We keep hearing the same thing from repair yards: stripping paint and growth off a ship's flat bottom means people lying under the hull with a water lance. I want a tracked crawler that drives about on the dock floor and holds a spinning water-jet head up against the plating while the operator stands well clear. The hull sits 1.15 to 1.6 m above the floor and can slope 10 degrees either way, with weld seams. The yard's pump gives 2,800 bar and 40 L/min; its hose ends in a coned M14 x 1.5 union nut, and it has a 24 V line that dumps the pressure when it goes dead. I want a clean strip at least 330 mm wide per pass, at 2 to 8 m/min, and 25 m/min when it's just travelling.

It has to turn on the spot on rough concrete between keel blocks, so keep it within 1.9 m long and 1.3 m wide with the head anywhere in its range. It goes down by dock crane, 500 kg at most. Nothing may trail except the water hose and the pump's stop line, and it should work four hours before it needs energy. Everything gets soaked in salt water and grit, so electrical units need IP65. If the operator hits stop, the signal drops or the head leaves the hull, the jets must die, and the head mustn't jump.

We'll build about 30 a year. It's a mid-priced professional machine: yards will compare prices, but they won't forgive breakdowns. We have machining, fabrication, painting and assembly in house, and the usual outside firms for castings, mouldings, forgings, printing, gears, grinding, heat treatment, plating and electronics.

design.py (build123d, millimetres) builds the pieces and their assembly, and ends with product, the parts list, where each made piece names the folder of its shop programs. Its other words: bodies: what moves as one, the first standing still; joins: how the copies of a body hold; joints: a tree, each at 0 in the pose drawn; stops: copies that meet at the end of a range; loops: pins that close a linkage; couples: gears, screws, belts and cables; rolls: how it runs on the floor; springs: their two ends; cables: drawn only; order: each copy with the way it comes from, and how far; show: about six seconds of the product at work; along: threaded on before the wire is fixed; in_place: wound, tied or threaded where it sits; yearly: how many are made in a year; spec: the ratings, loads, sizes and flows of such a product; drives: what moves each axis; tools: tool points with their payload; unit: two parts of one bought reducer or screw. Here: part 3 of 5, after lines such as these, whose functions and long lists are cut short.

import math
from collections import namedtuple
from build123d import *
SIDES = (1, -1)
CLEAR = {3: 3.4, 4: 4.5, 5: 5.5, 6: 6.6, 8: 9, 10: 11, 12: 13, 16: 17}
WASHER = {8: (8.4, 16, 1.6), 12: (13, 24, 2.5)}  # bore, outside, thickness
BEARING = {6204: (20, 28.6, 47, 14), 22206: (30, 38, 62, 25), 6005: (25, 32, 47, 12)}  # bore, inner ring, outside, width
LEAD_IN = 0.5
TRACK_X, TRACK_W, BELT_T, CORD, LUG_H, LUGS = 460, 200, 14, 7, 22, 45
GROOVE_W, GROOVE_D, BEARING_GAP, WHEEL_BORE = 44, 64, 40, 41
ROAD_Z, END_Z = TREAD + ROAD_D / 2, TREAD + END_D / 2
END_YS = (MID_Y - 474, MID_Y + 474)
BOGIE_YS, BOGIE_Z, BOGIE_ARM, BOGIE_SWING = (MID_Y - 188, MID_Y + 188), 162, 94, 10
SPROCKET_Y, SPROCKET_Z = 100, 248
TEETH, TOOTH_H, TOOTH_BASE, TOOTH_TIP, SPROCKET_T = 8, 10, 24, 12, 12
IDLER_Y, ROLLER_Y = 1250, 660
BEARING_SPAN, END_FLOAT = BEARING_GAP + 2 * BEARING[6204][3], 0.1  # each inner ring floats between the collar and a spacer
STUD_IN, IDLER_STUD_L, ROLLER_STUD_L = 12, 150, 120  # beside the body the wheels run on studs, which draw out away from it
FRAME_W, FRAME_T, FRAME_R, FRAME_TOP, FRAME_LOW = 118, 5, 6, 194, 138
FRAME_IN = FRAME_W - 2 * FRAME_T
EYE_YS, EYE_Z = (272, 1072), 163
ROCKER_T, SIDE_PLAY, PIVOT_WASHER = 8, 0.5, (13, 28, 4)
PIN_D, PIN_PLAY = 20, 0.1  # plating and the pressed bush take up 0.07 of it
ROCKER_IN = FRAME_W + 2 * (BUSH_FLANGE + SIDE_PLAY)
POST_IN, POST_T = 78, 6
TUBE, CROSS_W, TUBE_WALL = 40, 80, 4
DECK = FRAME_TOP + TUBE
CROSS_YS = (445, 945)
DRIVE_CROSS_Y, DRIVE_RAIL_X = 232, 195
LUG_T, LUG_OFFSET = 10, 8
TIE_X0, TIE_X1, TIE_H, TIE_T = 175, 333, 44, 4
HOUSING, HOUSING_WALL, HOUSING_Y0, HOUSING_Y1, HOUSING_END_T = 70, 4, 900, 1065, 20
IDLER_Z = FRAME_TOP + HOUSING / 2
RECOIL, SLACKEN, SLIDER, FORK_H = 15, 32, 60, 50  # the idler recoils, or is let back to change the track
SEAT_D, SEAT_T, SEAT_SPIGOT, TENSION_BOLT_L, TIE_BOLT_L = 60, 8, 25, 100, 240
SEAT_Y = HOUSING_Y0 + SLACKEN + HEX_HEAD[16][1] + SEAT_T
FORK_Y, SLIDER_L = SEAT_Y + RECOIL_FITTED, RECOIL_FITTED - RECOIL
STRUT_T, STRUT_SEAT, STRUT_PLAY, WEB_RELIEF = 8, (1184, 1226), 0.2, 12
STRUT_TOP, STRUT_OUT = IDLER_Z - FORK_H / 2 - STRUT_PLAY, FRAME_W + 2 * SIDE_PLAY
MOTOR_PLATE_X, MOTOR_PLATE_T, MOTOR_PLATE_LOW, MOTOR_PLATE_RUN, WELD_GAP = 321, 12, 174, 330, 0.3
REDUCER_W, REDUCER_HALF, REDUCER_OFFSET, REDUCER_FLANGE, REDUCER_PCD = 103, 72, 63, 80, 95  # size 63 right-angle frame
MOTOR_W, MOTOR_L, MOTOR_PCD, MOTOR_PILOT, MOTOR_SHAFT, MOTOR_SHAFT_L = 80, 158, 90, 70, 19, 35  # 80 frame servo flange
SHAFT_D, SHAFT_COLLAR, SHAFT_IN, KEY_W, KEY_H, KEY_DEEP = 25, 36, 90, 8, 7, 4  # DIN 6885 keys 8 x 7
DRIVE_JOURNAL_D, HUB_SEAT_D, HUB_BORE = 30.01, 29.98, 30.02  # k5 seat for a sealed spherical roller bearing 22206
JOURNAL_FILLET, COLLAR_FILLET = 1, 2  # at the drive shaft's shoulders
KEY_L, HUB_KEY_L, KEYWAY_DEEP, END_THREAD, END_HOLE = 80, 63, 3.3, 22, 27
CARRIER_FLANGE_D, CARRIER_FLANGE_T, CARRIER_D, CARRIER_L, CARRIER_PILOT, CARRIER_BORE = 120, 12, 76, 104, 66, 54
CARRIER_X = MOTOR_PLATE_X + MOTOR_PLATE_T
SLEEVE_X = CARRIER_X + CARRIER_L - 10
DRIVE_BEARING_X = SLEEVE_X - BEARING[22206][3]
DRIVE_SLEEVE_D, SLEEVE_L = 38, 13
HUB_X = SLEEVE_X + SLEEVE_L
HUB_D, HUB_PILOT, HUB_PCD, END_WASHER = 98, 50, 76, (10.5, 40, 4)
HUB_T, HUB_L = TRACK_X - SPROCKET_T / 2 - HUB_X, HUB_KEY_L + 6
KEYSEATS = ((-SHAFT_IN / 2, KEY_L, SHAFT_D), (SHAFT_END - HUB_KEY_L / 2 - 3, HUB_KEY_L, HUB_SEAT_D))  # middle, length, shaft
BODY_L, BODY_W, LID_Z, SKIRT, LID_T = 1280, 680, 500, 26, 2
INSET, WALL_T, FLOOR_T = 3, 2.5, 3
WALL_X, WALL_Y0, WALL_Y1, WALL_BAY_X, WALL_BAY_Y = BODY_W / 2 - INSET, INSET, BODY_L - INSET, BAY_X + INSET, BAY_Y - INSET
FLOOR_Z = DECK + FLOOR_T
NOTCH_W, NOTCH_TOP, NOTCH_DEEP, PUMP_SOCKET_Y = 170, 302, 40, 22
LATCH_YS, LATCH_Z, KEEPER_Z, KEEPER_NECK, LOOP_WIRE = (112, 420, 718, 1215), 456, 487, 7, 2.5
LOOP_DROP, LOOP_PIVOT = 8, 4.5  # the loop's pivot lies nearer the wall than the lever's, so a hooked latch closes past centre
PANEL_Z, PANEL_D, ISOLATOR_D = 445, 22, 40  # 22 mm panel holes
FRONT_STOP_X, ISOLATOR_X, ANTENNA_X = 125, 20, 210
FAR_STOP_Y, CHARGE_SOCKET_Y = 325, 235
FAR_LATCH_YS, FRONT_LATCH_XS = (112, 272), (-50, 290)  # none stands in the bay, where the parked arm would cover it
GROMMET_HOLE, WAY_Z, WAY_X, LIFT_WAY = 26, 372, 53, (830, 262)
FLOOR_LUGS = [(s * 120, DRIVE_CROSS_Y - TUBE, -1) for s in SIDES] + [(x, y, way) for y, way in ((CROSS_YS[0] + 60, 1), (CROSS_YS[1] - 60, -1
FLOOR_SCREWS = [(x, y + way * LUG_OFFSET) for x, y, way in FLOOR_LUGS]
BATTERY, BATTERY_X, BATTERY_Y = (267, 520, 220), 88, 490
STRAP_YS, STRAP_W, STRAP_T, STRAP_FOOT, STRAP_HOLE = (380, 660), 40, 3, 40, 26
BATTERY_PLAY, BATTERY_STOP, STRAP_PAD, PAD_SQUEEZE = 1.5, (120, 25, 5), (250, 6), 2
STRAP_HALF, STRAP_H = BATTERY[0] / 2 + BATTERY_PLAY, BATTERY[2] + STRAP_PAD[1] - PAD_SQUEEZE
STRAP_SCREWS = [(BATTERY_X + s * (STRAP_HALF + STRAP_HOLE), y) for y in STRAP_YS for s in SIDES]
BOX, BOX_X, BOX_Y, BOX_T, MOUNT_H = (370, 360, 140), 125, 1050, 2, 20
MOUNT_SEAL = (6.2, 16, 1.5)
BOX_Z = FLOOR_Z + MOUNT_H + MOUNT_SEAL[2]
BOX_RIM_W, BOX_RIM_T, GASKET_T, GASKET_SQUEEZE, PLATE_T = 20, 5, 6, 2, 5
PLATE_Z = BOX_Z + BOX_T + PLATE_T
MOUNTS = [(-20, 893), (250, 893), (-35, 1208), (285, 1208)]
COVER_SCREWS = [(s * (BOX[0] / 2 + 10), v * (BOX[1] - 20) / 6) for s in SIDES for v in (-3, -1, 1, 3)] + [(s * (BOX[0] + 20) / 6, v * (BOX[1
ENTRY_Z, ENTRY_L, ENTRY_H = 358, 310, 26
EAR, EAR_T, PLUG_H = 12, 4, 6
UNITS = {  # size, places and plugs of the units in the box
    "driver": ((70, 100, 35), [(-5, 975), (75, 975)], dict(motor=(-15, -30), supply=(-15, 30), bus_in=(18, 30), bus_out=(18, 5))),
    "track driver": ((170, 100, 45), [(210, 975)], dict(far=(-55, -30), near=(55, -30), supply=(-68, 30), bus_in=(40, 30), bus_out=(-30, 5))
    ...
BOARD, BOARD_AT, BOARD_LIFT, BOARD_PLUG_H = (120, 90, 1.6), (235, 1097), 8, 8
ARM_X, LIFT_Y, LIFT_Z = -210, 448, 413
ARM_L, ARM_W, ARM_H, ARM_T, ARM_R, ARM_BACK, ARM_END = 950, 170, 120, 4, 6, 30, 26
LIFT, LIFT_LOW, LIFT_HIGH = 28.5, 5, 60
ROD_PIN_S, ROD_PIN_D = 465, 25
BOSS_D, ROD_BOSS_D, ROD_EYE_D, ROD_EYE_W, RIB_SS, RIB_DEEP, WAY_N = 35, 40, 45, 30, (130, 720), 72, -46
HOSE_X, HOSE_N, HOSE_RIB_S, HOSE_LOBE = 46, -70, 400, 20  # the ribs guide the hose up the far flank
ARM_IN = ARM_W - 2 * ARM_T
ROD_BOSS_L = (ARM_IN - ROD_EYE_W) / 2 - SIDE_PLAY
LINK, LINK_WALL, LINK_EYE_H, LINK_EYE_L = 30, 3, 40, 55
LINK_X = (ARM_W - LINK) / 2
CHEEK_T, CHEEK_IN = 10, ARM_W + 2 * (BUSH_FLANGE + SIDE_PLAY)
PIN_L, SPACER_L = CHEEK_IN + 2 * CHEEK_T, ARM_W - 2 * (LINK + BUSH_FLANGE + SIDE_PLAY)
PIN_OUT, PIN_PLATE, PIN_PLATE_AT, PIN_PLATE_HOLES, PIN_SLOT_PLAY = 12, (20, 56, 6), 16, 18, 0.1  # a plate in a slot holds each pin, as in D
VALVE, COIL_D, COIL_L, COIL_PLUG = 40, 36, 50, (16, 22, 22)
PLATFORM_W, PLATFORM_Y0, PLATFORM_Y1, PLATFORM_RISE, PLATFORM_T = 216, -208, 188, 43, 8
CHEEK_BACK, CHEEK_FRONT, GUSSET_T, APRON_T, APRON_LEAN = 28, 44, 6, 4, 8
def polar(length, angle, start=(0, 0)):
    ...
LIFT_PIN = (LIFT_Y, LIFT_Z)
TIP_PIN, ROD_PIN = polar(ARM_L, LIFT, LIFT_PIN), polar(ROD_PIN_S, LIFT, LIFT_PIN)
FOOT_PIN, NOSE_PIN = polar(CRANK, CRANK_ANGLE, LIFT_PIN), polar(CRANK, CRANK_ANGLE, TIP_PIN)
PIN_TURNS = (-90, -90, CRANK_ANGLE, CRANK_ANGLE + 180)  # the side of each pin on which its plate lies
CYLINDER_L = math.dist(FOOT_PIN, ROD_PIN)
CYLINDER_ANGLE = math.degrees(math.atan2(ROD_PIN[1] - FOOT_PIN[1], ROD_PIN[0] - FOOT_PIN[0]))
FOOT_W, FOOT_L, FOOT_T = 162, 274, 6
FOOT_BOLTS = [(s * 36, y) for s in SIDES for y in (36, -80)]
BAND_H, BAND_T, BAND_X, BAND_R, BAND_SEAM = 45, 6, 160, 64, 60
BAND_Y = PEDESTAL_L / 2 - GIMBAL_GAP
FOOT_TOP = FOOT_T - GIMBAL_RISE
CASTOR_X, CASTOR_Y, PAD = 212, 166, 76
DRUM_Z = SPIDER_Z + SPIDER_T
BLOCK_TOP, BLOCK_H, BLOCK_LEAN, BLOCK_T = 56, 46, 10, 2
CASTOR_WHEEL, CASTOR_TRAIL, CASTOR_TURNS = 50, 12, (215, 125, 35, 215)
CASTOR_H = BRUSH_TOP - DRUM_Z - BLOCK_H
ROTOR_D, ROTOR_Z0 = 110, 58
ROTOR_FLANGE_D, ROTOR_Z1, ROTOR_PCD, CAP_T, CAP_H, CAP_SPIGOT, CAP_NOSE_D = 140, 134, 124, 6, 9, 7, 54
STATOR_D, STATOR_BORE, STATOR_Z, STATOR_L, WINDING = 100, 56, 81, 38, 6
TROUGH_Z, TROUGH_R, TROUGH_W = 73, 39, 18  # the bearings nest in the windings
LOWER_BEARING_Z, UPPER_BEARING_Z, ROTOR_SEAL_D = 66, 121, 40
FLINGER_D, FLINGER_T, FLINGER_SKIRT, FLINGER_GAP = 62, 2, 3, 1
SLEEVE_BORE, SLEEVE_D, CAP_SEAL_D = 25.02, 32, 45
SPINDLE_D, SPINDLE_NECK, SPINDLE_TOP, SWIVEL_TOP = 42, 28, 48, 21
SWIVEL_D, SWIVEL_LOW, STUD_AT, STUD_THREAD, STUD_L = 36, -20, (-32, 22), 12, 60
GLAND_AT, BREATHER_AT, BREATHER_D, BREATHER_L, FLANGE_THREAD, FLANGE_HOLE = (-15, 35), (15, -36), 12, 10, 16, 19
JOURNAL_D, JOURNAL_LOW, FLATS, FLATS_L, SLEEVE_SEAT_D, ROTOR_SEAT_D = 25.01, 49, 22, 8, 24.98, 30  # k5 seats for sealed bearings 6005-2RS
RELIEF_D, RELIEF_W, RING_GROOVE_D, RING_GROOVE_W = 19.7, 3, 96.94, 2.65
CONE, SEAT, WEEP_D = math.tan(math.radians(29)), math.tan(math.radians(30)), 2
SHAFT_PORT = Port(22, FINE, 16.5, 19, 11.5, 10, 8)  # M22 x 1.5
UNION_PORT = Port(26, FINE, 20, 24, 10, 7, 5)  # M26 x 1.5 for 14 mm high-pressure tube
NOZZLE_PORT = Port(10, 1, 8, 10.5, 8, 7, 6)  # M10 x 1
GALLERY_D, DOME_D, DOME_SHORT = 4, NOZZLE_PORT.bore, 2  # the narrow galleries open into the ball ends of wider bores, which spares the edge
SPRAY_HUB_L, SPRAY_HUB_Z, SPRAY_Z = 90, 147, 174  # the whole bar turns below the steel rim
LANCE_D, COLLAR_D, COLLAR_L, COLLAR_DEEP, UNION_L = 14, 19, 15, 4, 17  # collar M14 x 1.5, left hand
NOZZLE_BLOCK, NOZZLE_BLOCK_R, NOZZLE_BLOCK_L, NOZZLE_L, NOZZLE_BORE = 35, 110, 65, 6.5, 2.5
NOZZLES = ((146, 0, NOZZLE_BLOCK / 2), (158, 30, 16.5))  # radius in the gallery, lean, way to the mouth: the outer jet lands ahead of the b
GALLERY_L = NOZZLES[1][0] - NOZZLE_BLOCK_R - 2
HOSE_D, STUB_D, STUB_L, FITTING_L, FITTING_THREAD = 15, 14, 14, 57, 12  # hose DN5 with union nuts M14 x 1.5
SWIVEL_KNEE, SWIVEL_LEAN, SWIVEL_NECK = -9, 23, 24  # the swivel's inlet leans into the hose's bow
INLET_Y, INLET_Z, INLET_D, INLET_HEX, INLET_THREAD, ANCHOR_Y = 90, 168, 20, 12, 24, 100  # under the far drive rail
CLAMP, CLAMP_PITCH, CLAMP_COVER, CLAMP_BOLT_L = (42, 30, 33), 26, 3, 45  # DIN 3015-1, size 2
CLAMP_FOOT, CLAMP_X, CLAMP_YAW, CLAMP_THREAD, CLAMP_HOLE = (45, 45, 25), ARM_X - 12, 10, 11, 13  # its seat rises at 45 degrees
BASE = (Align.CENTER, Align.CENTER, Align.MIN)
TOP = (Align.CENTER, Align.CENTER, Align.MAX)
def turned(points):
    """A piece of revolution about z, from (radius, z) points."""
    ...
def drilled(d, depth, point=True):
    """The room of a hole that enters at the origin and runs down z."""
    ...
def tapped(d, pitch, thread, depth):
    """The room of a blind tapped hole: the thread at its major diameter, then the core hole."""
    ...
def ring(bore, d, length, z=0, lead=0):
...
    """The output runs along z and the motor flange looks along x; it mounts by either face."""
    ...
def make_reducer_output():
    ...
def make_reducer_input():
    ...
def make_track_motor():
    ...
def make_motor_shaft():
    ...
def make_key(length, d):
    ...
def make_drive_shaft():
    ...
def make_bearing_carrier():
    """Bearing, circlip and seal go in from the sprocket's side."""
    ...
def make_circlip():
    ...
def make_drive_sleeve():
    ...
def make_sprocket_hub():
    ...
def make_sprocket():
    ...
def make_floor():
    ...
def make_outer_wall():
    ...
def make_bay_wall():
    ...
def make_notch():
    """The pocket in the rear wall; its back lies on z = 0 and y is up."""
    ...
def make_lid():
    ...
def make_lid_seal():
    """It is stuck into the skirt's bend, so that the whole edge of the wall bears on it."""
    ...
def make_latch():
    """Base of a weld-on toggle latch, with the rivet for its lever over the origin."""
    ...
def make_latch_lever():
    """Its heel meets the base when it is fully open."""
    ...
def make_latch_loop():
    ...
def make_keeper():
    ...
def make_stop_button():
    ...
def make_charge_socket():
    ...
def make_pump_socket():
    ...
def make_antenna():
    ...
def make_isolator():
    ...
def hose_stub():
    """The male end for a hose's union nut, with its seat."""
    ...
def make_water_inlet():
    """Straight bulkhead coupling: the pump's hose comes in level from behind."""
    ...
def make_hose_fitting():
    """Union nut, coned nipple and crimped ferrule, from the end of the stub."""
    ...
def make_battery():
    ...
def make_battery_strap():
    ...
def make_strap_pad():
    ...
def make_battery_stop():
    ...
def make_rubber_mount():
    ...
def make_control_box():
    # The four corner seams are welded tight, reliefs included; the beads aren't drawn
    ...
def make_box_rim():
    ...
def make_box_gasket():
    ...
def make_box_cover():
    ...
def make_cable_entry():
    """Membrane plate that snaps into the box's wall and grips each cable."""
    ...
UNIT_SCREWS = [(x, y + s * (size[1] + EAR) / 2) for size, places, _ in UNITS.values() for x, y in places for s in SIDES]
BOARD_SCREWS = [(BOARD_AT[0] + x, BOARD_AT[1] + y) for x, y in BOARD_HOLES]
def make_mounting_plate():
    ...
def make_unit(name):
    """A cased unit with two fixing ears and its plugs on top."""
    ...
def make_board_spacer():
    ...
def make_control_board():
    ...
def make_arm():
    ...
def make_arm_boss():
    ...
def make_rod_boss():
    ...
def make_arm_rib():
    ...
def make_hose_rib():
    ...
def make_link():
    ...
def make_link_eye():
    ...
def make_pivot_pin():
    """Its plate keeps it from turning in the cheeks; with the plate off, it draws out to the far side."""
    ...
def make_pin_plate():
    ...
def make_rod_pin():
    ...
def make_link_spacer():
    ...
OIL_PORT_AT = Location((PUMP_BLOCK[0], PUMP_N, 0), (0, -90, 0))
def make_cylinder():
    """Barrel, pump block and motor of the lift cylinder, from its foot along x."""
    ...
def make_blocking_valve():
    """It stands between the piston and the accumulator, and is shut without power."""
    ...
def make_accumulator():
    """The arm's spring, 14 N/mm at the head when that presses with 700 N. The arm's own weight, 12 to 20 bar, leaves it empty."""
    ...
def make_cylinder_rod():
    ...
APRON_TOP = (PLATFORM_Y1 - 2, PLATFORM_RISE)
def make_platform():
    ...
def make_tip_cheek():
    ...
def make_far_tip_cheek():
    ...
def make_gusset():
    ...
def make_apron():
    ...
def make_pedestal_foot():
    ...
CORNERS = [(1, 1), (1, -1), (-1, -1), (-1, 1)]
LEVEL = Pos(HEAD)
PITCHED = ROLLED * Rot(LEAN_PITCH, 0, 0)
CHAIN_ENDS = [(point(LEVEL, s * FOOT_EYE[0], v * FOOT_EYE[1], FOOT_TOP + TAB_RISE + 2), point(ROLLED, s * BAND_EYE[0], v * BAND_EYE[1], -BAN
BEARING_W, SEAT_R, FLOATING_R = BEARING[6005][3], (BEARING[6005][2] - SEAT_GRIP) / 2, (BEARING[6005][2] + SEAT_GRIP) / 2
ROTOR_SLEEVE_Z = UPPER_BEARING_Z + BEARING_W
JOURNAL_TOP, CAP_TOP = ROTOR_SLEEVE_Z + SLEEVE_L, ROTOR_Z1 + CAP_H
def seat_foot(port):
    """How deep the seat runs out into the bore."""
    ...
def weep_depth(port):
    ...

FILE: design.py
def port_room(port):
    """Thread, core hole and seat, down z from the origin, and the weep hole along y from between thread and seat."""
    r, core = port.d / 2, (port.d - port.pitch) / 2
    with BuildPart() as part:
        add(turned([(0, 0), (r, 0), (r, -port.thread), (core, -port.thread), (core, -port.deep), (port.mouth / 2, -port.deep), (port.bore / 2, -seat_foot(port)), (0, -seat_foot(port))]))
        with Locations(Location((0, 0, -weep_depth(port)), (-90, 0, 0))):
            Cylinder(WEEP_D / 2, NOZZLE_BLOCK, align=BASE)
    return part.part


def bore_room(port, depth):
    """A gallery is drilled; a wider bore ends in a ball, whose centre lies at that depth."""
    r = port.bore / 2
    with BuildPart() as part:
        if port.bore == DOME_D:
            Cylinder(r, depth, align=TOP)
            with Locations((0, 0, -depth)):
                Sphere(r, arc_size2=0, align=TOP)
        else:
            add(drilled(port.bore, depth))
    return part.part


def cone(port, floor, r, way=1, bore=None):
    """The cone that seats in a port whose floor lies at that z, from the bore out to the radius r."""
    tip = floor + way * (port.mouth - port.tip) / 2 / SEAT
    return [((bore or port.bore) / 2, tip), (port.tip / 2, tip), (r, tip - way * (r - port.tip / 2) / CONE)]

def make_rotor_housing():
    floor, r, flange, bore, seal = LOWER_BEARING_Z + BEARING_W, ROTOR_D / 2, ROTOR_FLANGE_D / 2, STATOR_D / 2, ROTOR_SEAL_D / 2
    with BuildPart() as part:
        add(turned([(seal + LEAD_IN, ROTOR_Z0), (r, ROTOR_Z0, 6), (r, DRUM_Z), (flange, DRUM_Z), (flange, ROTOR_Z1), (bore + 1, ROTOR_Z1), (bore, ROTOR_Z1 - 2), (bore, STATOR_Z), (bore - 2, STATOR_Z), (bore - 2, floor),
                    (SEAT_R + LEAD_IN, floor), (SEAT_R, floor - LEAD_IN), (SEAT_R, LOWER_BEARING_Z), (seal, LOWER_BEARING_Z), (seal, ROTOR_Z0 + LEAD_IN)]))
        add(ring(2 * TROUGH_R - TROUGH_W, 2 * TROUGH_R + TROUGH_W, floor - TROUGH_Z, TROUGH_Z), mode=Mode.SUBTRACT)
        with Locations(*[(*p, ROTOR_Z1) for p in circle_of(ROTOR_PCD)], *[Pos(*p, DRUM_Z) * DOWN for p in circle_of(ROTOR_PCD, 4, 0)]):
            add(tapped(6, 1, FLANGE_THREAD, FLANGE_HOLE), mode=Mode.SUBTRACT)
        for at, d in ((GLAND_AT, 16), (BREATHER_AT, BREATHER_D), (STUD_AT, 8)):
            with Locations((*at, ROTOR_Z0)):
                Cylinder(d / 2, TROUGH_Z - ROTOR_Z0, align=BASE, mode=Mode.SUBTRACT)
    return part.part


def make_rotor_cap():
    spigot, low, boss, seat = STATOR_D / 2 - 0.03, ROTOR_Z1 - CAP_SPIGOT, TROUGH_R - TROUGH_W / 2 - 1, ROTOR_SLEEVE_Z + 0.2
    groove, flange, nose, seal, lip = RING_GROOVE_D / 2, ROTOR_FLANGE_D / 2, CAP_NOSE_D / 2, CAP_SEAL_D / 2, CAP_SEAL_D / 2 - 2
    with BuildPart() as part:
        add(turned([(FLOATING_R + LEAD_IN, UPPER_BEARING_Z), (boss, UPPER_BEARING_Z), (boss, low), (spigot - LEAD_IN, low), (spigot, low + LEAD_IN), (spigot, low + 2), (groove, low + 2), (groove, low + 2 + RING_GROOVE_W),
                    (spigot, low + 2 + RING_GROOVE_W), (spigot, ROTOR_Z1), (flange, ROTOR_Z1), (flange, ROTOR_Z1 + CAP_T), (nose, ROTOR_Z1 + CAP_T), (nose, CAP_TOP), (seal + LEAD_IN, CAP_TOP), (seal, CAP_TOP - LEAD_IN),
                    (seal, CAP_TOP - 7), (lip, CAP_TOP - 7), (lip, seat), (FLOATING_R, seat), (FLOATING_R, UPPER_BEARING_Z + LEAD_IN)]))
        with Locations(*[(*p, ROTOR_Z1) for p in circle_of(ROTOR_PCD)]):
            Cylinder(CLEAR[6] / 2, CAP_T, align=BASE, mode=Mode.SUBTRACT)
    return part.part


def make_seal_sleeve():
    return ring(SLEEVE_BORE, SLEEVE_D, SLEEVE_L, 0, LEAD_IN)


def make_flinger():
    """It turns with the shaft and roofs the seal; its skirt hangs over the cap's nose."""
    bore, inner, r = SLEEVE_D / 2 + 0.02, CAP_NOSE_D / 2 + FLINGER_GAP, FLINGER_D / 2
    return turned([(bore, 0), (inner, 0), (inner, -FLINGER_SKIRT), (r, -FLINGER_SKIRT), (r, FLINGER_T - 1), (r - 1, FLINGER_T), (bore, FLINGER_T)])


def make_o_ring():
    with BuildPart() as part:
        Torus(49.5, 1)
    return part.part


def make_stator():
    a, b, top = STATOR_BORE / 2, STATOR_D / 2, STATOR_Z + STATOR_L
    return turned([(a, STATOR_Z), (a + 3, STATOR_Z), (a + 3, STATOR_Z - WINDING, 2), (b - 4, STATOR_Z - WINDING, 2), (b - 4, STATOR_Z), (b, STATOR_Z), (b, top), (b - 4, top), (b - 4, top + WINDING, 2), (a + 3, top + WINDING, 2), (a + 3, top), (a, top)])


def make_magnet_rotor():
    return ring(ROTOR_SEAT_D + 0.04, STATOR_BORE - 1, STATOR_L, STATOR_Z)


SHAFT_ENDS = ((JOURNAL_LOW, SPINDLE_TOP, -1), (JOURNAL_TOP, SPRAY_HUB_Z, 1))  # shoulder, the mouth of its port, and the way out
SHAFT_NOSE_R, SHAFT_THREAD = 7.5, 14


def shaft_end(shoulder, mouth, way):
    """Relief, thread and cone, from the shoulder outward."""
    r, last = SHAFT_PORT.d / 2, mouth + way * SHAFT_THREAD
    nose = cone(SHAFT_PORT, mouth + way * SHAFT_PORT.deep, SHAFT_NOSE_R, way)
    return [(RELIEF_D / 2, shoulder), (RELIEF_D / 2, shoulder + way * RELIEF_W), (r, shoulder + way * RELIEF_W), (r, last), (r - 1, last + way), (SHAFT_NOSE_R, last + way), *nose[::-1]]


def make_rotor_shaft():
    """Two flats under the housing hold it while the swivel or the spray hub is screwed on or off."""
    r, low, seat, sleeve = JOURNAL_D / 2, JOURNAL_LOW, LOWER_BEARING_Z + BEARING_W, SLEEVE_SEAT_D / 2
    with BuildPart() as part:
        add(turned([*shaft_end(*SHAFT_ENDS[0])[::-1], (r - LEAD_IN, low), (r, low + LEAD_IN), (r, seat), (15.5, seat), (15.5, seat + 1), (18, seat + 1), (18, STATOR_Z), (ROTOR_SEAT_D / 2, STATOR_Z),
                    (ROTOR_SEAT_D / 2, UPPER_BEARING_Z), (r, UPPER_BEARING_Z), (r, ROTOR_SLEEVE_Z), (sleeve, ROTOR_SLEEVE_Z), (sleeve, JOURNAL_TOP - LEAD_IN), (sleeve - LEAD_IN, JOURNAL_TOP), *shaft_end(*SHAFT_ENDS[1])]))
        with Locations(*[(s * (FLATS / 2 + 2), 0, low) for s in SIDES]):
            Box(4, JOURNAL_D, FLATS_L, align=BASE, mode=Mode.SUBTRACT)
    return part.part


def swivel_stem(play):
    r, low = 8 + play, -3 - play
    return turned([(0, low), (r, low), (r, -play), (r + 5, -play), (r + 5, 12 + play), (r, 12 + play), (r, SWIVEL_TOP + 1), (0, SWIVEL_TOP + 1)])


SWIVEL_INLET = Pos(0, 0, SWIVEL_KNEE) * Rot(180 + SWIVEL_LEAN, 0, 0)


def make_swivel():
    """It hangs on its spindle; the lug floats on a stud that keeps it from turning."""
    r, bore = SWIVEL_D / 2, UNION_PORT.bore / 2
    with BuildPart() as part:
        add(turned([(0, SWIVEL_LOW), (r - 6, SWIVEL_LOW), (r, SWIVEL_LOW + 6), (r, SWIVEL_TOP - 4), (SPINDLE_NECK / 2, SWIVEL_TOP), (0, SWIVEL_TOP)]))
        with BuildSketch(Plane.XY.offset(SWIVEL_TOP - 10)):
            SlotCenterPoint((STUD_AT[0] / 2, STUD_AT[1] / 2), STUD_AT, 18)
            with Locations(STUD_AT):
                Circle(CLEAR[8] / 2, mode=Mode.SUBTRACT)
        extrude(amount=6)
        with Locations(SWIVEL_INLET):
            Cylinder(11, SWIVEL_NECK, align=BASE)
            add(Pos(0, 0, SWIVEL_NECK) * hose_stub())
            add(Pos(0, 0, -2) * ring(0, 2 * bore, SWIVEL_NECK + 2), mode=Mode.SUBTRACT)
        add(swivel_stem(0.05), mode=Mode.SUBTRACT)
        add(drilled(2 * bore + 1, 2 - SWIVEL_KNEE, False), mode=Mode.SUBTRACT)
    return part.part


def make_swivel_spindle():
    with BuildPart() as part:
        add(turned([(0, SWIVEL_TOP + 1), (SPINDLE_NECK / 2, SWIVEL_TOP + 1), (SPINDLE_D / 2, SPINDLE_TOP - 6), (SPINDLE_D / 2, SPINDLE_TOP), (0, SPINDLE_TOP)]))
        add(swivel_stem(0))
        with Locations((0, 0, SPINDLE_TOP)):
            add(port_room(SHAFT_PORT), mode=Mode.SUBTRACT)
        Cylinder(UNION_PORT.bore / 2, 2 * SPINDLE_TOP, mode=Mode.SUBTRACT)
        with Locations(*[(s * SPINDLE_D / 2, 0, SPINDLE_TOP) for s in SIDES]):  # flats for a 36 spanner
            Box(SPINDLE_D - 36, SPINDLE_D, SPINDLE_TOP - SWIVEL_TOP, align=TOP, mode=Mode.SUBTRACT)
    return part.part


def make_gland():
    with BuildPart() as part:
        add(hexagon(19, 3.5))
        add(turned([(0, -8), (8, -8), (8, 0), (7.6, 0), (7.6, 5.5), (10.6, 5.5), (10.6, 25, 4), (0, 25)]))
        Cylinder(4.3, 60, mode=Mode.SUBTRACT)
    return part.part


def make_breather():
    with BuildPart() as part:
        add(make_set_screw(BREATHER_D, BREATHER_L))
        Cylinder(1.5, BREATHER_L, align=TOP, mode=Mode.SUBTRACT)
    return part.part


FEED_PORT, GALLERY_PORT = SHAFT_PORT._replace(bore=DOME_D), UNION_PORT._replace(bore=GALLERY_D)
HUB_PORTS = [(FEED_PORT, Pos(0, 0, SPRAY_HUB_Z) * Rot(0, 180, 0), SPRAY_Z - SPRAY_HUB_Z - DOME_SHORT)] + [(GALLERY_PORT, Location((s * SPRAY_HUB_L / 2, 0, SPRAY_Z), (0, s * 90, 0)), SPRAY_HUB_L / 2 - 2) for s in SIDES]
NOZZLE_MOUTHS = [Location((r - NOZZLE_BLOCK_R, 0, 0), (0, lean, 0)) * Pos(0, 0, way) for r, lean, way in NOZZLES]
BLOCK_PORTS = [(GALLERY_PORT, Rot(0, -90, 0), GALLERY_L)] + [(NOZZLE_PORT, at, way - short) for at, (_, _, way), short in zip(NOZZLE_MOUTHS, NOZZLES, (DOME_SHORT, 0))]  # port, place, depth of its bore


def make_spray_hub():
    with BuildPart() as part:
        with Locations((0, 0, SPRAY_HUB_Z)):
            Box(SPRAY_HUB_L, NOZZLE_BLOCK, SPRAY_Z + NOZZLE_BLOCK / 2 - SPRAY_HUB_Z, align=BASE)
        for port, at, depth in HUB_PORTS:
            with Locations(at):
                add(port_room(port), mode=Mode.SUBTRACT)
                add(bore_room(port, depth), mode=Mode.SUBTRACT)
    return part.part


LANCE_FREE = NOZZLE_BLOCK_R - SPRAY_HUB_L / 2  # between the mouths of the two ports
LANCE_CONE = cone(UNION_PORT, LANCE_FREE / 2 + UNION_PORT.deep, LANCE_D / 2)
LANCE_THREAD = (LANCE_FREE / 2 + COLLAR_DEEP - 3, LANCE_CONE[-1][1])


def make_lance():
    """Each end is pressed on its seat by a gland and a collar, so the nozzle block is aimed before the glands are tightened."""
    return turned(LANCE_CONE + [(r, -z) for r, z in LANCE_CONE[::-1]])


def make_lance_collar():
    return ring(LANCE_D, COLLAR_D, COLLAR_L, -COLLAR_DEEP - COLLAR_L)


def make_lance_gland():
    with BuildPart() as part:
        add(hexagon(27, 10, 2))
        add(ring(LANCE_D, UNION_PORT.d, UNION_L + 2, -UNION_L))
        Cylinder(LANCE_D / 2 + 0.1, 2 * UNION_L, mode=Mode.SUBTRACT)
        with Locations((0, 0, -COLLAR_DEEP)):
            Cylinder(COLLAR_D / 2 + 0.1, UNION_L, align=TOP, mode=Mode.SUBTRACT)
    return part.part


def make_nozzle_block():
    with BuildPart() as part:
        Box(NOZZLE_BLOCK_L, NOZZLE_BLOCK, NOZZLE_BLOCK, align=(Align.MIN, Align.CENTER, Align.CENTER))
        with Locations(NOZZLE_MOUTHS[1]):
            Box(NOZZLE_BLOCK, NOZZLE_BLOCK, NOZZLE_BLOCK, align=BASE, mode=Mode.SUBTRACT)
        for port, at, depth in BLOCK_PORTS:
            with Locations(at):
                add(port_room(port), mode=Mode.SUBTRACT)
                add(bore_room(port, depth), mode=Mode.SUBTRACT)
    return part.part


def make_nozzle(jet):
    r, nose = NOZZLE_PORT.d / 2, cone(NOZZLE_PORT, -NOZZLE_PORT.deep, NOZZLE_PORT.mouth / 2, -1, NOZZLE_BORE)
    with BuildPart() as part:
        add(turned([(jet / 2, 0), (jet / 2, -5), (NOZZLE_BORE / 2, -6), *nose, (NOZZLE_PORT.mouth / 2, -NOZZLE_L), (r, -NOZZLE_L), (r, 0)]))
        with BuildSketch():
            RegularPolygon(2.5, 6, major_radius=False)
        extrude(amount=-3.5, mode=Mode.SUBTRACT)
    return part.part


# ---------------------------------------------------------------- places
def copies(piece, places):
    return [place * piece for place in places]


def both_faces(place, width):
    """Two places that look outward from the ends of a width about a place's z."""
    return [place * Pos(0, 0, width / 2), place * DOWN * Pos(0, 0, width / 2)]


def pair(x, y, z, gap, t):
    """Two flat pieces t thick, gap apart across the machine."""
    return [across(x + gap / 2, y, z), across(x - gap / 2 - t, y, z)]


def towards(a, b, sideways):
    """A place at a whose z points to b."""
    way = (b - a).normalized()
    return Plane(a, x_dir=Vector(sideways).cross(way), z_dir=way).location


def between(a, b, spring):
    return towards(a, b, (1, 0, 0)) * Pos(0, 0, ((b - a).length - spring["fitted_length"]) / 2)


TRACK_XS = [s * TRACK_X for s in SIDES]
ROAD_AXLES = [(s, y + v * BOGIE_ARM, ROAD_Z) for s in SIDES for y in BOGIE_YS for v in (-1, 1)]
END_AXLES = [(s, y, z) for s in SIDES for y, z in ((END_YS[0], END_Z), (END_YS[1], END_Z), (IDLER_Y, IDLER_Z))]
ROLLER_AXLES = [(s, ROLLER_Y, ROLLER_Z) for s in SIDES]
BOGIE_AXLES = [(s, y, BOGIE_Z) for s in SIDES for y in BOGIE_YS]
WHEEL_AXLES = ROAD_AXLES + END_AXLES + ROLLER_AXLES
ROCKER_OUT, POST_OUT = ROCKER_IN / 2 + ROCKER_T, POST_IN / 2 + POST_T
CAPPED = [(ROAD_AXLES, ROCKER_OUT), (BOGIE_AXLES, ROCKER_OUT + PIVOT_WASHER[2]), (END_AXLES, FRAME_W / 2), (ROLLER_AXLES, POST_OUT + WASHER[12][2])]  # axles, and how far out their cap nuts sit
STUDDED = [([axle for axle in END_AXLES if axle[1] == IDLER_Y], FRAME_W / 2), (ROLLER_AXLES, POST_OUT)]


def on_axles(axles, out=0):
    return [across(s * (TRACK_X + out), y, z, s) for s, y, z in axles]


def on_drives(x):
    return [across(s * x, SPROCKET_Y, SPROCKET_Z, s, NORMALS[3] if s > 0 else 180 - NORMALS[3]) for s in SIDES]


def on_head(points, z, frame=PITCHED):
    return [frame * Pos(*p, z) for p in points]


def on_arm(s, n=0, x=0):
    """The point s along the arm, n above its pins and x beside its middle."""
    return (ARM_X + x, *polar(n, LIFT + 90, polar(s, LIFT, LIFT_PIN)))


ARM = across(ARM_X, *LIFT_PIN, turn=LIFT)
LINK_AT = [across(ARM_X + s * LINK_X, *FOOT_PIN, turn=LIFT) for s in SIDES]
CYLINDER = across(ARM_X, *FOOT_PIN, turn=CYLINDER_ANGLE)
VALVE_AT = CYLINDER * OIL_PORT_AT
PINS = [across(ARM_X, *p, turn=turn) for p, turn in zip((LIFT_PIN, FOOT_PIN, TIP_PIN, NOSE_PIN), PIN_TURNS)]
PIN_PLATES = [at * Pos(PIN_PLATE_AT, 0, -PIN_L / 2) * DOWN for at in PINS]
ARM_BOSSES = [ARM, ARM * Pos(ARM_L, 0, 0)]
LINK_EYES = [at * end for at in LINK_AT for end in (Pos(), Pos(ARM_L, 0, 0) * Rot(0, 0, 180))]
NIPPLES = [at * Location((0, -BOSS_D / 2, 0), (90, 0, 0)) for at in on_axles(BOGIE_AXLES) + ARM_BOSSES] + [at * Location((-LINK_EYE_H / 2, 0, 0), (0, -90, 0)) for at in LINK_EYES]
RIBS = [ARM * Location((s, 0, 0), (0, 90, 0)) for s in (*RIB_SS, HOSE_RIB_S)]
REDUCERS = [Plane((s * (MOTOR_PLATE_X - REDUCER_W / 2), SPROCKET_Y, SPROCKET_Z), x_dir=(0, 0, 1), z_dir=(-1, 0, 0)).location for s in SIDES]  # the motors stand upright and lift out under the lid
MOTORS = [at * Location((REDUCER_FLANGE, REDUCER_OFFSET, 0), (0, 90, 0)) for at in REDUCERS]
LATCHES = [across(WALL_X, y, 0) for y in LATCH_YS] + [across(-WALL_X, y, 0, -1) for y in FAR_LATCH_YS] + [along(x, WALL_Y1, 0) for x in FRONT_LATCH_XS]
LOOPS = [at * Pos(0, LATCH_Z - LOOP_DROP, LOOP_PIVOT) for at in LATCHES]
FRONT_PANEL = [along(x, WALL_Y1, PANEL_Z) for x in (FRONT_STOP_X, ANTENNA_X, ISOLATOR_X)]
FAR_PANEL = [across(-WALL_X, y, PANEL_Z, -1) for y in (FAR_STOP_Y, CHARGE_SOCKET_Y)]
PUMP_SOCKET = Pos(0, PUMP_SOCKET_Y, NOTCH_TOP) * DOWN
INLET = along(-DRIVE_RAIL_X, INLET_Y, INLET_Z)
FITTINGS = [INLET * Pos(0, 0, INLET_THREAD + STUB_L), PITCHED * SWIVEL_INLET * Pos(0, 0, SWIVEL_NECK + STUB_L)]
CLAMP_FOOT_AT = Pos(CLAMP_X, CROSS_YS[0] - CROSS_W / 2 + 1.5 * TUBE_WALL, DECK) * Rot(0, 0, CLAMP_YAW)
CLAMP_AT = CLAMP_FOOT_AT * CLAMP_SEAT * Pos(0, 0, CLAMP[2] / 2)
BEHIND_WALL = Pos(0, 0, -WALL_T) * DOWN
GIMBAL = [LEVEL * along(0, s * BAND_Y, 0, s) for s in SIDES] + [PITCHED * across(s * BAND_X, 0, 0, s) for s in SIDES]
CHAINS = [towards(a, b, (s, v, 0)) * Pos(0, 0, (b - a).length) for (a, b), (s, v) in zip(CHAIN_ENDS, CORNERS)]
CASTORS = on_head([(s * CASTOR_X, v * CASTOR_Y) for s, v in CORNERS], DRUM_Z + BLOCK_H)
CASTOR_FORKS = [at * Rot(0, 0, turn) for at, turn in zip(CASTORS, CASTOR_TURNS)]
CASTOR_AXLES = [at * Location((CASTOR_TRAIL, 0, CASTOR_H - CASTOR_WHEEL / 2), (90, 0, 0)) for at in CASTOR_FORKS]
SPRAY_ARMS = [PITCHED * Pos(0, 0, SPRAY_Z) * Rot(0, 0, turn) for turn in (0, 180)]
UNIONS = [at * Location((r, 0, 0), (0, turn, 0)) for at in SPRAY_ARMS for r, turn in ((SPRAY_HUB_L / 2, 90), (NOZZLE_BLOCK_R, -90))]
NOZZLE_BLOCKS = [at * Pos(NOZZLE_BLOCK_R, 0, 0) for at in SPRAY_ARMS]
BOX_AT = Pos(BOX_X, BOX_Y, BOX_Z)
COVER_Z = BOX[2] + BOX_RIM_T + GASKET_T - GASKET_SQUEEZE
TIP = Pos(ARM_X, *TIP_PIN)

if __name__ == "__main__":
    wheel_bearings = [at for place in on_axles(WHEEL_AXLES) for at in both_faces(place, BEARING_GAP)]
    rotor_bearings = on_head([(0, 0)], LOWER_BEARING_Z) + on_head([(0, 0)], UPPER_BEARING_Z)
    head = [PITCHED]
    assembly = Compound(children=[
        *copies(make_side_frame(), [Pos(x, 0, 0) for x in TRACK_XS]),  # Side frame
        *copies(make_rear_cross_tube(), [across(0, CROSS_YS[0], DECK - TUBE / 2)]),  # Rear cross tube
        *copies(make_front_cross_tube(), [across(0, CROSS_YS[1], DECK - TUBE / 2)]),  # Front cross tube
        *copies(make_drive_cross_tube(), [across(0, DRIVE_CROSS_Y, DECK - TUBE / 2)]),  # Drive cross tube
        *copies(make_tower_rail(), [along(ARM_X + s * (CHEEK_IN + CHEEK_T) / 2, sum(CROSS_YS) / 2, DECK - TUBE / 2) for s in SIDES]),  # Tower rail
        *copies(make_drive_rail(), [along(s * DRIVE_RAIL_X, LUG_Y + LUG_T + DRIVE_RAIL_L / 2, DECK - TUBE / 2) for s in SIDES]),  # Drive rail
        *copies(make_motor_plate(), pair(0, 0, 0, 2 * MOTOR_PLATE_X, MOTOR_PLATE_T)),  # Motor plate
        *copies(make_tower_cheek(), pair(ARM_X, 0, 0, CHEEK_IN, CHEEK_T)),  # Tower cheek
        *copies(make_lug(), [along(s * x, LUG_Y, DECK - TUBE / 2) * Rot(0, 0, 90 + 90 * s * way) for x, way in ((DRIVE_RAIL_X, 1), (MOTOR_PLATE_X - TUBE / 2, -1)) for s in SIDES]),  # Lug
        *copies(make_lug(), [Pos(x, y, DECK - LUG_T) * Rot(0, 0, 90 * way) for x, y, way in FLOOR_LUGS]),  # Lug
        *copies(make_strut(), [at for x in TRACK_XS for at in pair(x, 0, 0, STRUT_OUT - 2 * STRUT_T, STRUT_T)]),  # Strut
        *copies(make_strut_lip(), [at for x in TRACK_XS for at in pair(x, STRUT_SEAT[0], STRUT_TOP, STRUT_OUT, FRAME_T)]),  # Strut lip
        *copies(make_roller_post(), [at for x in TRACK_XS for at in pair(x, ROLLER_Y, ROLLER_Z, POST_IN, POST_T)]),  # Roller post
        *copies(make_tension_housing(), [along(x, (HOUSING_Y0 + HOUSING_Y1) / 2, IDLER_Z) for x in TRACK_XS]),  # Tension housing
        *copies(make_tension_end(), [along(x, HOUSING_Y0, IDLER_Z, -1) for x in TRACK_XS]),  # Tension end
        *copies(make_lifting_eye(), on_axles([(s, y, EYE_Z) for s in SIDES for y in EYE_YS], FRAME_W / 2)),  # Lifting eye
        *copies(make_lifting_eye(), [across(TUBE / 2 - DRIVE_RAIL_X, ANCHOR_Y, DECK - TUBE / 2, turn=90)]),  # Hose anchor
        *copies(make_inlet_bracket(), [INLET]),  # Inlet bracket
        *copies(make_clamp_foot(), [CLAMP_FOOT_AT]),  # Clamp foot
        *copies(make_clamp_half(), [CLAMP_AT * DOWN, CLAMP_AT]),  # Clamp half
        *copies(make_clamp_cover(), [CLAMP_AT * Pos(0, 0, CLAMP[2] / 2)]),  # Clamp cover
        *copies(make_hex_bolt(6, CLAMP_BOLT_L), [CLAMP_AT * Pos(*p, CLAMP[2] / 2 + CLAMP_COVER) for p in CLAMP_HOLES]),  # Clamp bolt
        *copies(make_bogie_boss(), on_axles(BOGIE_AXLES)),  # Bogie boss
        *copies(make_tube_cap(), [across(s * REAR_CROSS_L / 2, CROSS_YS[0], DECK - TUBE / 2, s) for s in SIDES]),  # Tube cap
        *copies(make_corner_plate(), [along(s * (TIE_X0 + TIE_X1) / 2, WALL_Y0 + TIE_T * (s > 0), DECK - TIE_H / 2, -s) for s in SIDES]),  # Corner plate
        *copies(make_washer(*WASHER[8]), [along(s * x, WALL_Y0, DECK - TUBE / 2, -1) for s in SIDES for x in TIE_XS]),  # Corner washer
        *copies(make_hex_bolt(8, 16), [along(s * x, WALL_Y0 - WASHER[8][2], DECK - TUBE / 2, -1) for s in SIDES for x in TIE_XS]),  # Corner bolt
        *copies(make_slider(), [along(x, FORK_Y - SLIDER_L / 2, IDLER_Z) for x in TRACK_XS]),  # Slider
        *copies(make_fork_web(), [along(x, FORK_Y, IDLER_Z) for x in TRACK_XS]),  # Fork web
        *copies(make_fork_plate(), [at for x in TRACK_XS for at in pair(x, IDLER_Y, IDLER_Z, FRAME_IN, FRAME_T)]),  # Fork plate
        *copies(make_recoil_spring(), [along(x, SEAT_Y, IDLER_Z) for x in TRACK_XS]),  # Recoil spring
        *copies(make_spring_seat(), [along(x, SEAT_Y, IDLER_Z) for x in TRACK_XS]),  # Spring seat
        *copies(make_hex_bolt(16, TIE_BOLT_L), [along(x, SEAT_Y - SEAT_T, IDLER_Z, -1) for x in TRACK_XS]),  # Tie bolt
        *copies(make_nut(16, insert=True), [along(x, FORK_Y + CHEEK_T, IDLER_Z) for x in TRACK_XS]),  # Tie nut
        *copies(make_hex_bolt(16, TENSION_BOLT_L), [along(x, HOUSING_Y0 + SLACKEN - TENSION_BOLT_L, IDLER_Z, -1) for x in TRACK_XS]),  # Tension bolt
        *copies(make_nut(16), [along(x, HOUSING_Y0 - HOUSING_END_T, IDLER_Z, -1) for x in TRACK_XS]),  # Tension nut
        *copies(make_road_wheel(), on_axles(ROAD_AXLES)),  # Road wheel
        *copies(make_end_wheel(), on_axles(END_AXLES)),  # End wheel
        *copies(make_carrier_roller(), on_axles(ROLLER_AXLES)),  # Carrier roller
        *copies(make_road_axle(), on_axles(ROAD_AXLES)),  # Road axle

        *copies(make_end_axle(), on_axles(END_AXLES)),  # End axle
        *copies(make_roller_axle(), on_axles(ROLLER_AXLES)),  # Roller axle
        *copies(make_road_spacer(), [at for place in on_axles(ROAD_AXLES) for at in both_faces(place, BEARING_SPAN)]),  # Road spacer
        *copies(make_end_spacer(), [at for place in on_axles(END_AXLES) for at in both_faces(place, BEARING_SPAN)]),  # End spacer
        *copies(make_roller_spacer(), [at for place in on_axles(ROLLER_AXLES) for at in both_faces(place, BEARING_SPAN)]),  # Roller spacer
        *copies(make_inner_ring(6204), wheel_bearings),  # Wheel bearing inner
        *copies(make_outer_ring(6204), wheel_bearings),  # Wheel bearing outer
        *copies(make_rocker(), [at for s, y, z in BOGIE_AXLES for at in pair(s * TRACK_X, y, z, ROCKER_IN, ROCKER_T)]),  # Rocker
        *copies(make_bogie_pivot(), on_axles(BOGIE_AXLES)),  # Bogie pivot
        *copies(make_bush(), [at for s, y, z in BOGIE_AXLES for at in both_faces(across(s * TRACK_X, y, z), FRAME_W)]),  # Bush
        *copies(make_bush(), [at for s in (0, ARM_L) for at in both_faces(ARM * Pos(s, 0, 0), ARM_W)]),  # Bush
        *copies(make_bush(), [at for link in LINK_AT for s in (0, ARM_L) for at in both_faces(link * Pos(s, 0, 0), LINK)]),  # Bush
        *copies(make_hex_bolt(12, 150), [at * DOWN for at in on_axles(ROAD_AXLES, -ROCKER_OUT)]),  # Bogie bolt
        *copies(make_washer(*PIVOT_WASHER), [at for place in on_axles(BOGIE_AXLES) for at in both_faces(place, 2 * ROCKER_OUT)]),  # Pivot washer
        *copies(make_hex_bolt(12, 160), [at * DOWN for at in on_axles(BOGIE_AXLES, -CAPPED[1][1])]),  # Pivot bolt
        *copies(make_hex_bolt(12, 130), [at * DOWN for at in on_axles([axle for axle in END_AXLES if axle[1] in END_YS], -FRAME_W / 2)]),  # End bolt
        *copies(make_stud(12, IDLER_STUD_L), on_axles(STUDDED[0][0], CAPPED[2][1] + STUD_IN)),  # Idler stud
        *copies(make_stud(12, ROLLER_STUD_L), on_axles(ROLLER_AXLES, CAPPED[3][1] + STUD_IN)),  # Roller bolt
        *copies(make_washer(*WASHER[12]), on_axles(ROLLER_AXLES, POST_OUT)),  # Roller washer
        *copies(make_nut(12, insert=True), [at * DOWN for axles, out in STUDDED for at in on_axles(axles, -out)]),  # Axle nut
        *copies(make_cap_nut(), [at for axles, out in CAPPED for at in on_axles(axles, out)]),  # Cap nut
        *copies(make_track(), [Pos(x, 0, 0) for x in TRACK_XS]),  # Track
        *copies(make_reducer(), REDUCERS),  # Reducer
        *copies(make_reducer_output(), on_drives(MOTOR_PLATE_X)),  # Reducer output
        *copies(make_reducer_input(), MOTORS),  # Reducer input
        *copies(make_track_motor(), MOTORS),  # Track motor
        *copies(make_motor_shaft(), MOTORS),  # Motor shaft
        *copies(make_cap_screw(5, 20), [at * Pos(*p, 8) for at in MOTORS for p in circle_of(MOTOR_PCD)]),  # Motor screw
        *copies(make_drive_shaft(), on_drives(MOTOR_PLATE_X)),  # Drive shaft
        *copies(make_key(KEY_L, SHAFT_D), on_drives(MOTOR_PLATE_X + KEYSEATS[0][0])),  # Key
        *copies(make_key(HUB_KEY_L, HUB_SEAT_D), on_drives(MOTOR_PLATE_X + KEYSEATS[1][0])),  # Hub key
        *copies(make_bearing_carrier(), [across(s * CARRIER_X, SPROCKET_Y, SPROCKET_Z, s) for s in SIDES]),  # Bearing carrier
        *copies(make_cap_screw(8, 35), [across(s * (CARRIER_X + CARRIER_FLANGE_T), SPROCKET_Y + u, SPROCKET_Z + v, s) for s in SIDES for u, v in circle_of(REDUCER_PCD)]),  # Carrier screw
        *copies(make_inner_ring(22206, JOURNAL_FILLET + 0.1), on_drives(DRIVE_BEARING_X)),  # Drive bearing inner
        *copies(make_outer_ring(22206), on_drives(DRIVE_BEARING_X)),  # Drive bearing outer
        *copies(make_circlip(), on_drives(SLEEVE_X)),  # Circlip
        *copies(make_lip_seal(DRIVE_SLEEVE_D, BEARING[22206][2]), on_drives(CARRIER_X + CARRIER_L - 7.5)),  # Drive seal
        *copies(make_drive_sleeve(), on_drives(SLEEVE_X)),  # Drive sleeve
        *copies(make_sprocket_hub(), on_drives(HUB_X)),  # Sprocket hub
        *copies(make_sprocket(), on_drives(HUB_X + HUB_T)),  # Sprocket
        *copies(make_cap_screw(10, 25), [at * Pos(*p) for at in on_drives(HUB_X + HUB_T + SPROCKET_T) for p in circle_of(HUB_PCD)]),  # Sprocket screw
        *copies(make_washer(*END_WASHER), on_drives(HUB_X + HUB_L)),  # Shaft washer
        *copies(make_cap_screw(10, 25), on_drives(HUB_X + HUB_L + END_WASHER[2])),  # Sprocket screw
        *copies(make_floor(), [Pos(0, 0, DECK)]),  # Floor
        *copies(make_outer_wall(), [Pos()]),  # Outer wall
        *copies(make_bay_wall(), [Pos()]),  # Bay wall
        *copies(make_notch(), [along(0, WALL_Y0 + NOTCH_DEEP + WALL_T, DECK, -1)]),  # Notch
        *copies(make_cap_screw(8, 12), [Pos(*p, FLOOR_Z) for p in FLOOR_SCREWS]),  # Floor screw
        *copies(make_latch(), [at * Pos(0, LATCH_Z, 0) for at in LATCHES]),  # Latch
        *copies(make_latch_lever(), [at * Pos(0, LATCH_Z, 0) for at in LATCHES]),  # Latch lever
        *copies(make_latch_loop(), LOOPS),  # Latch loop
        *copies(make_lid(), [Pos(0, 0, LID_Z)]),  # Lid
        *copies(make_keeper(), [at * Pos(0, KEEPER_Z, INSET) for at in LATCHES]),  # Keeper
        *copies(make_lid_seal(), [Pos(0, 0, LID_Z - LID_T)]),  # Lid seal
        *copies(make_stop_button(), [FRONT_PANEL[0], FAR_PANEL[0]]),  # Stop button
        *copies(make_antenna(), [FRONT_PANEL[1]]),  # Antenna
        *copies(make_isolator(), [FRONT_PANEL[2]]),  # Isolator
        *copies(make_pump_socket(), [PUMP_SOCKET]),  # Pump socket
        *copies(make_charge_socket(), [FAR_PANEL[1]]),  # Charge socket
        *copies(make_nut(PANEL_D, 27, 5), [at * BEHIND_WALL for at in FRONT_PANEL[:2] + FAR_PANEL + [PUMP_SOCKET]]),  # Panel nut
        *copies(make_nut(ISOLATOR_D, 46, 6), [FRONT_PANEL[2] * BEHIND_WALL]),  # Isolator nut
        *copies(make_water_inlet(), [INLET]),  # Water inlet
        *copies(make_nut(INLET_D, 27, 9), [INLET * Pos(0, 0, LUG_T)]),  # Inlet nut
        *copies(make_hose_fitting(), FITTINGS),  # Hose fitting
        *copies(make_twin_grommet(WALL_T, 8), [along(ARM_X + WAY_X, WALL_BAY_Y, WAY_Z, -1) * Rot(0, 0, 180), across(WALL_BAY_X, *LIFT_WAY, turn=-90)]),  # Wall cable grommet
        *copies(make_battery(), [Pos(BATTERY_X, BATTERY_Y, FLOOR_Z)]),  # Battery
        *copies(make_battery_strap(), [Pos(BATTERY_X, y, FLOOR_Z) for y in STRAP_YS]),  # Battery strap
        *copies(make_strap_pad(), [Pos(BATTERY_X, y, FLOOR_Z + STRAP_H - STRAP_PAD[1]) for y in STRAP_YS]),  # Strap pad
        *copies(make_battery_stop(), [along(BATTERY_X, BATTERY_Y + s * (BATTERY[1] / 2 + BATTERY_PLAY), FLOOR_Z, s) for s in SIDES]),  # Battery stop
        *copies(make_cap_screw(8, 20), [Pos(*p, FLOOR_Z + STRAP_T) for p in STRAP_SCREWS]),  # Strap screw
        *copies(make_nut(8, insert=True), [Pos(*p, DECK) * DOWN for p in STRAP_SCREWS]),  # Strap nut
        *copies(make_rubber_mount(), [Pos(*p, FLOOR_Z) for p in MOUNTS]),  # Rubber mount
        *copies(make_washer(*MOUNT_SEAL), [Pos(*p, FLOOR_Z + MOUNT_H) for p in MOUNTS]),  # Mount seal
        *copies(make_nut(6, insert=True), [Pos(*p, PLATE_Z) for p in MOUNTS] + [Pos(*p, DECK) * DOWN for p in MOUNTS]),  # Mount nut
        *copies(make_control_box(), [BOX_AT]),  # Control box
        *copies(make_box_rim(), [BOX_AT * Pos(0, 0, BOX[2])]),  # Box rim
        *copies(make_box_gasket(), [BOX_AT * Pos(0, 0, COVER_Z - GASKET_T)]),  # Box gasket
        *copies(make_washer(5.3, 8, GASKET_T - GASKET_SQUEEZE), [BOX_AT * Pos(*p, BOX[2] + BOX_RIM_T) for p in COVER_SCREWS]),  # Cover spacer
        *copies(make_box_cover(), [BOX_AT * Pos(0, 0, COVER_Z)]),  # Box cover
        *copies(make_button_screw(5, 12), [BOX_AT * Pos(*p, COVER_Z + BOX_T) for p in COVER_SCREWS]),  # Cover screw
        *copies(make_cable_entry(), [along(BOX_X, BOX_Y - BOX[1] / 2, ENTRY_Z, -1)]),  # Cable entry
        *copies(make_mounting_plate(), [BOX_AT * Pos(0, 0, BOX_T)]),  # Mounting plate
        *copies(make_unit("driver"), [Pos(*p, PLATE_Z) for p in UNITS["driver"][1]]),  # Motor driver
        *copies(make_unit("track driver"), [Pos(*p, PLATE_Z) for p in UNITS["track driver"][1]]),  # Track driver
        *copies(make_unit("fuse"), [Pos(*p, PLATE_Z) for p in UNITS["fuse"][1]]),  # Fuse holder
        *copies(make_unit("busbar"), [Pos(*p, PLATE_Z) for p in UNITS["busbar"][1]]),  # Distribution block
        *copies(make_unit("contactor"), [Pos(*p, PLATE_Z) for p in UNITS["contactor"][1]]),  # Contactor
        *copies(make_unit("converter"), [Pos(*p, PLATE_Z) for p in UNITS["converter"][1]]),  # Converter
        *copies(make_unit("receiver"), [Pos(*p, PLATE_Z) for p in UNITS["receiver"][1]]),  # Radio receiver
        *copies(make_cap_screw(4, 8), [Pos(*p, PLATE_Z + EAR_T) for p in UNIT_SCREWS]),  # Unit screw
        *copies(make_board_spacer(), [Pos(*p, PLATE_Z) for p in BOARD_SCREWS]),  # Board spacer
        *copies(make_control_board(), [Pos(*BOARD_AT, PLATE_Z + BOARD_LIFT)]),  # Control board
        *copies(make_cap_screw(3, 6), [Pos(*p, PLATE_Z + BOARD_LIFT + BOARD[2]) for p in BOARD_SCREWS]),  # Board screw
        *copies(make_arm(), [ARM]),  # Arm
        *copies(make_arm_boss(), ARM_BOSSES),  # Arm boss
        *copies(make_rod_boss(), [ARM * Location((ROD_PIN_S, 0, s * ARM_IN / 2), (0, 90 + 90 * s, 0)) for s in SIDES]),  # Rod boss
        *copies(make_arm_rib(), RIBS[:2]),  # Arm rib
        *copies(make_hose_rib(), RIBS[2:]),  # Hose rib
        *copies(make_grommet(ARM_T, 18), [at * Pos(HOSE_X, HOSE_N, 0) for at in RIBS[::2]]),  # Rib hose grommet
        *copies(make_twin_grommet(ARM_T, 8), [at * Pos(-WAY_X, WAY_N, 0) for at in RIBS[:2]]),  # Rib cable grommet
        *copies(make_rod_pin(), [ARM * Pos(ROD_PIN_S, 0, 0)]),  # Rod pin
        *copies(make_set_screw(6, 8), [ARM * Location((ROD_PIN_S, (PIN_PLAY - ROD_PIN_D) / 2 - 8, s * (ARM_IN - ROD_BOSS_L) / 2), (90, 0, 0)) for s in SIDES]),  # Set screw
        *copies(make_link(), [at * Location((ARM_L / 2, 0, 0), (0, 90, 0)) for at in LINK_AT]),  # Link
        *copies(make_link_eye(), LINK_EYES),  # Link eye
        *copies(make_grease_nipple(), NIPPLES),  # Grease nipple
        *copies(make_cylinder(), [CYLINDER]),  # Lift cylinder
        *copies(make_cylinder_rod(), [CYLINDER * Pos(CYLINDER_L, 0, 0)]),  # Cylinder rod
        *copies(make_blocking_valve(), [VALVE_AT]),  # Blocking valve
        *copies(make_accumulator(), [VALVE_AT * Pos(0, 0, VALVE)]),  # Accumulator
        *copies(make_pivot_pin(), PINS),  # Pivot pin
        *copies(make_pin_plate(), PIN_PLATES),  # Pin plate
        *copies(make_hex_bolt(8, 16), [at * Pos(0, s * PIN_PLATE_HOLES, PIN_PLATE[2]) for at in PIN_PLATES for s in SIDES]),  # Plate bolt
        *copies(make_washer(*WASHER[12]), [at * Pos(0, 0, PIN_L / 2) for at in PINS[2:]]),  # Pin washer
        *copies(make_hex_bolt(12, 20), [at * Pos(0, 0, PIN_L / 2 + WASHER[12][2]) for at in PINS[2:]]),  # Pin bolt
        *copies(make_link_spacer(), PINS[3:]),  # Link spacer
        *copies(make_platform(), [TIP * Pos(0, 0, PLATFORM_RISE)]),  # Platform
        *copies(make_tip_cheek(), pair(ARM_X, *TIP_PIN, CHEEK_IN, CHEEK_T)[:1]),  # Tip cheek
        *copies(make_far_tip_cheek(), pair(ARM_X, *TIP_PIN, CHEEK_IN, CHEEK_T)[1:]),  # Far tip cheek
        *copies(make_gusset(), pair(ARM_X, *TIP_PIN, CHEEK_IN + 2, GUSSET_T)),  # Gusset
        *copies(make_apron(), [TIP * Pos(0, APRON_TOP[0] - 6, PLATFORM_RISE) * Rot(-APRON_LEAN, 0, 0) * along(0, 0, 0, -1) * Pos(0, -0.6, 0)]),  # Apron
        *copies(make_pedestal_foot(), on_head([(0, 0)], FOOT_TOP - FOOT_T, LEVEL)),  # Pedestal foot
        *copies(make_washer(*WASHER[8]), on_head(FOOT_BOLTS, FOOT_TOP, LEVEL)),  # Foot washer
        *copies(make_cap_screw(8, 16), on_head(FOOT_BOLTS, FOOT_TOP + WASHER[8][2], LEVEL)),  # Foot screw
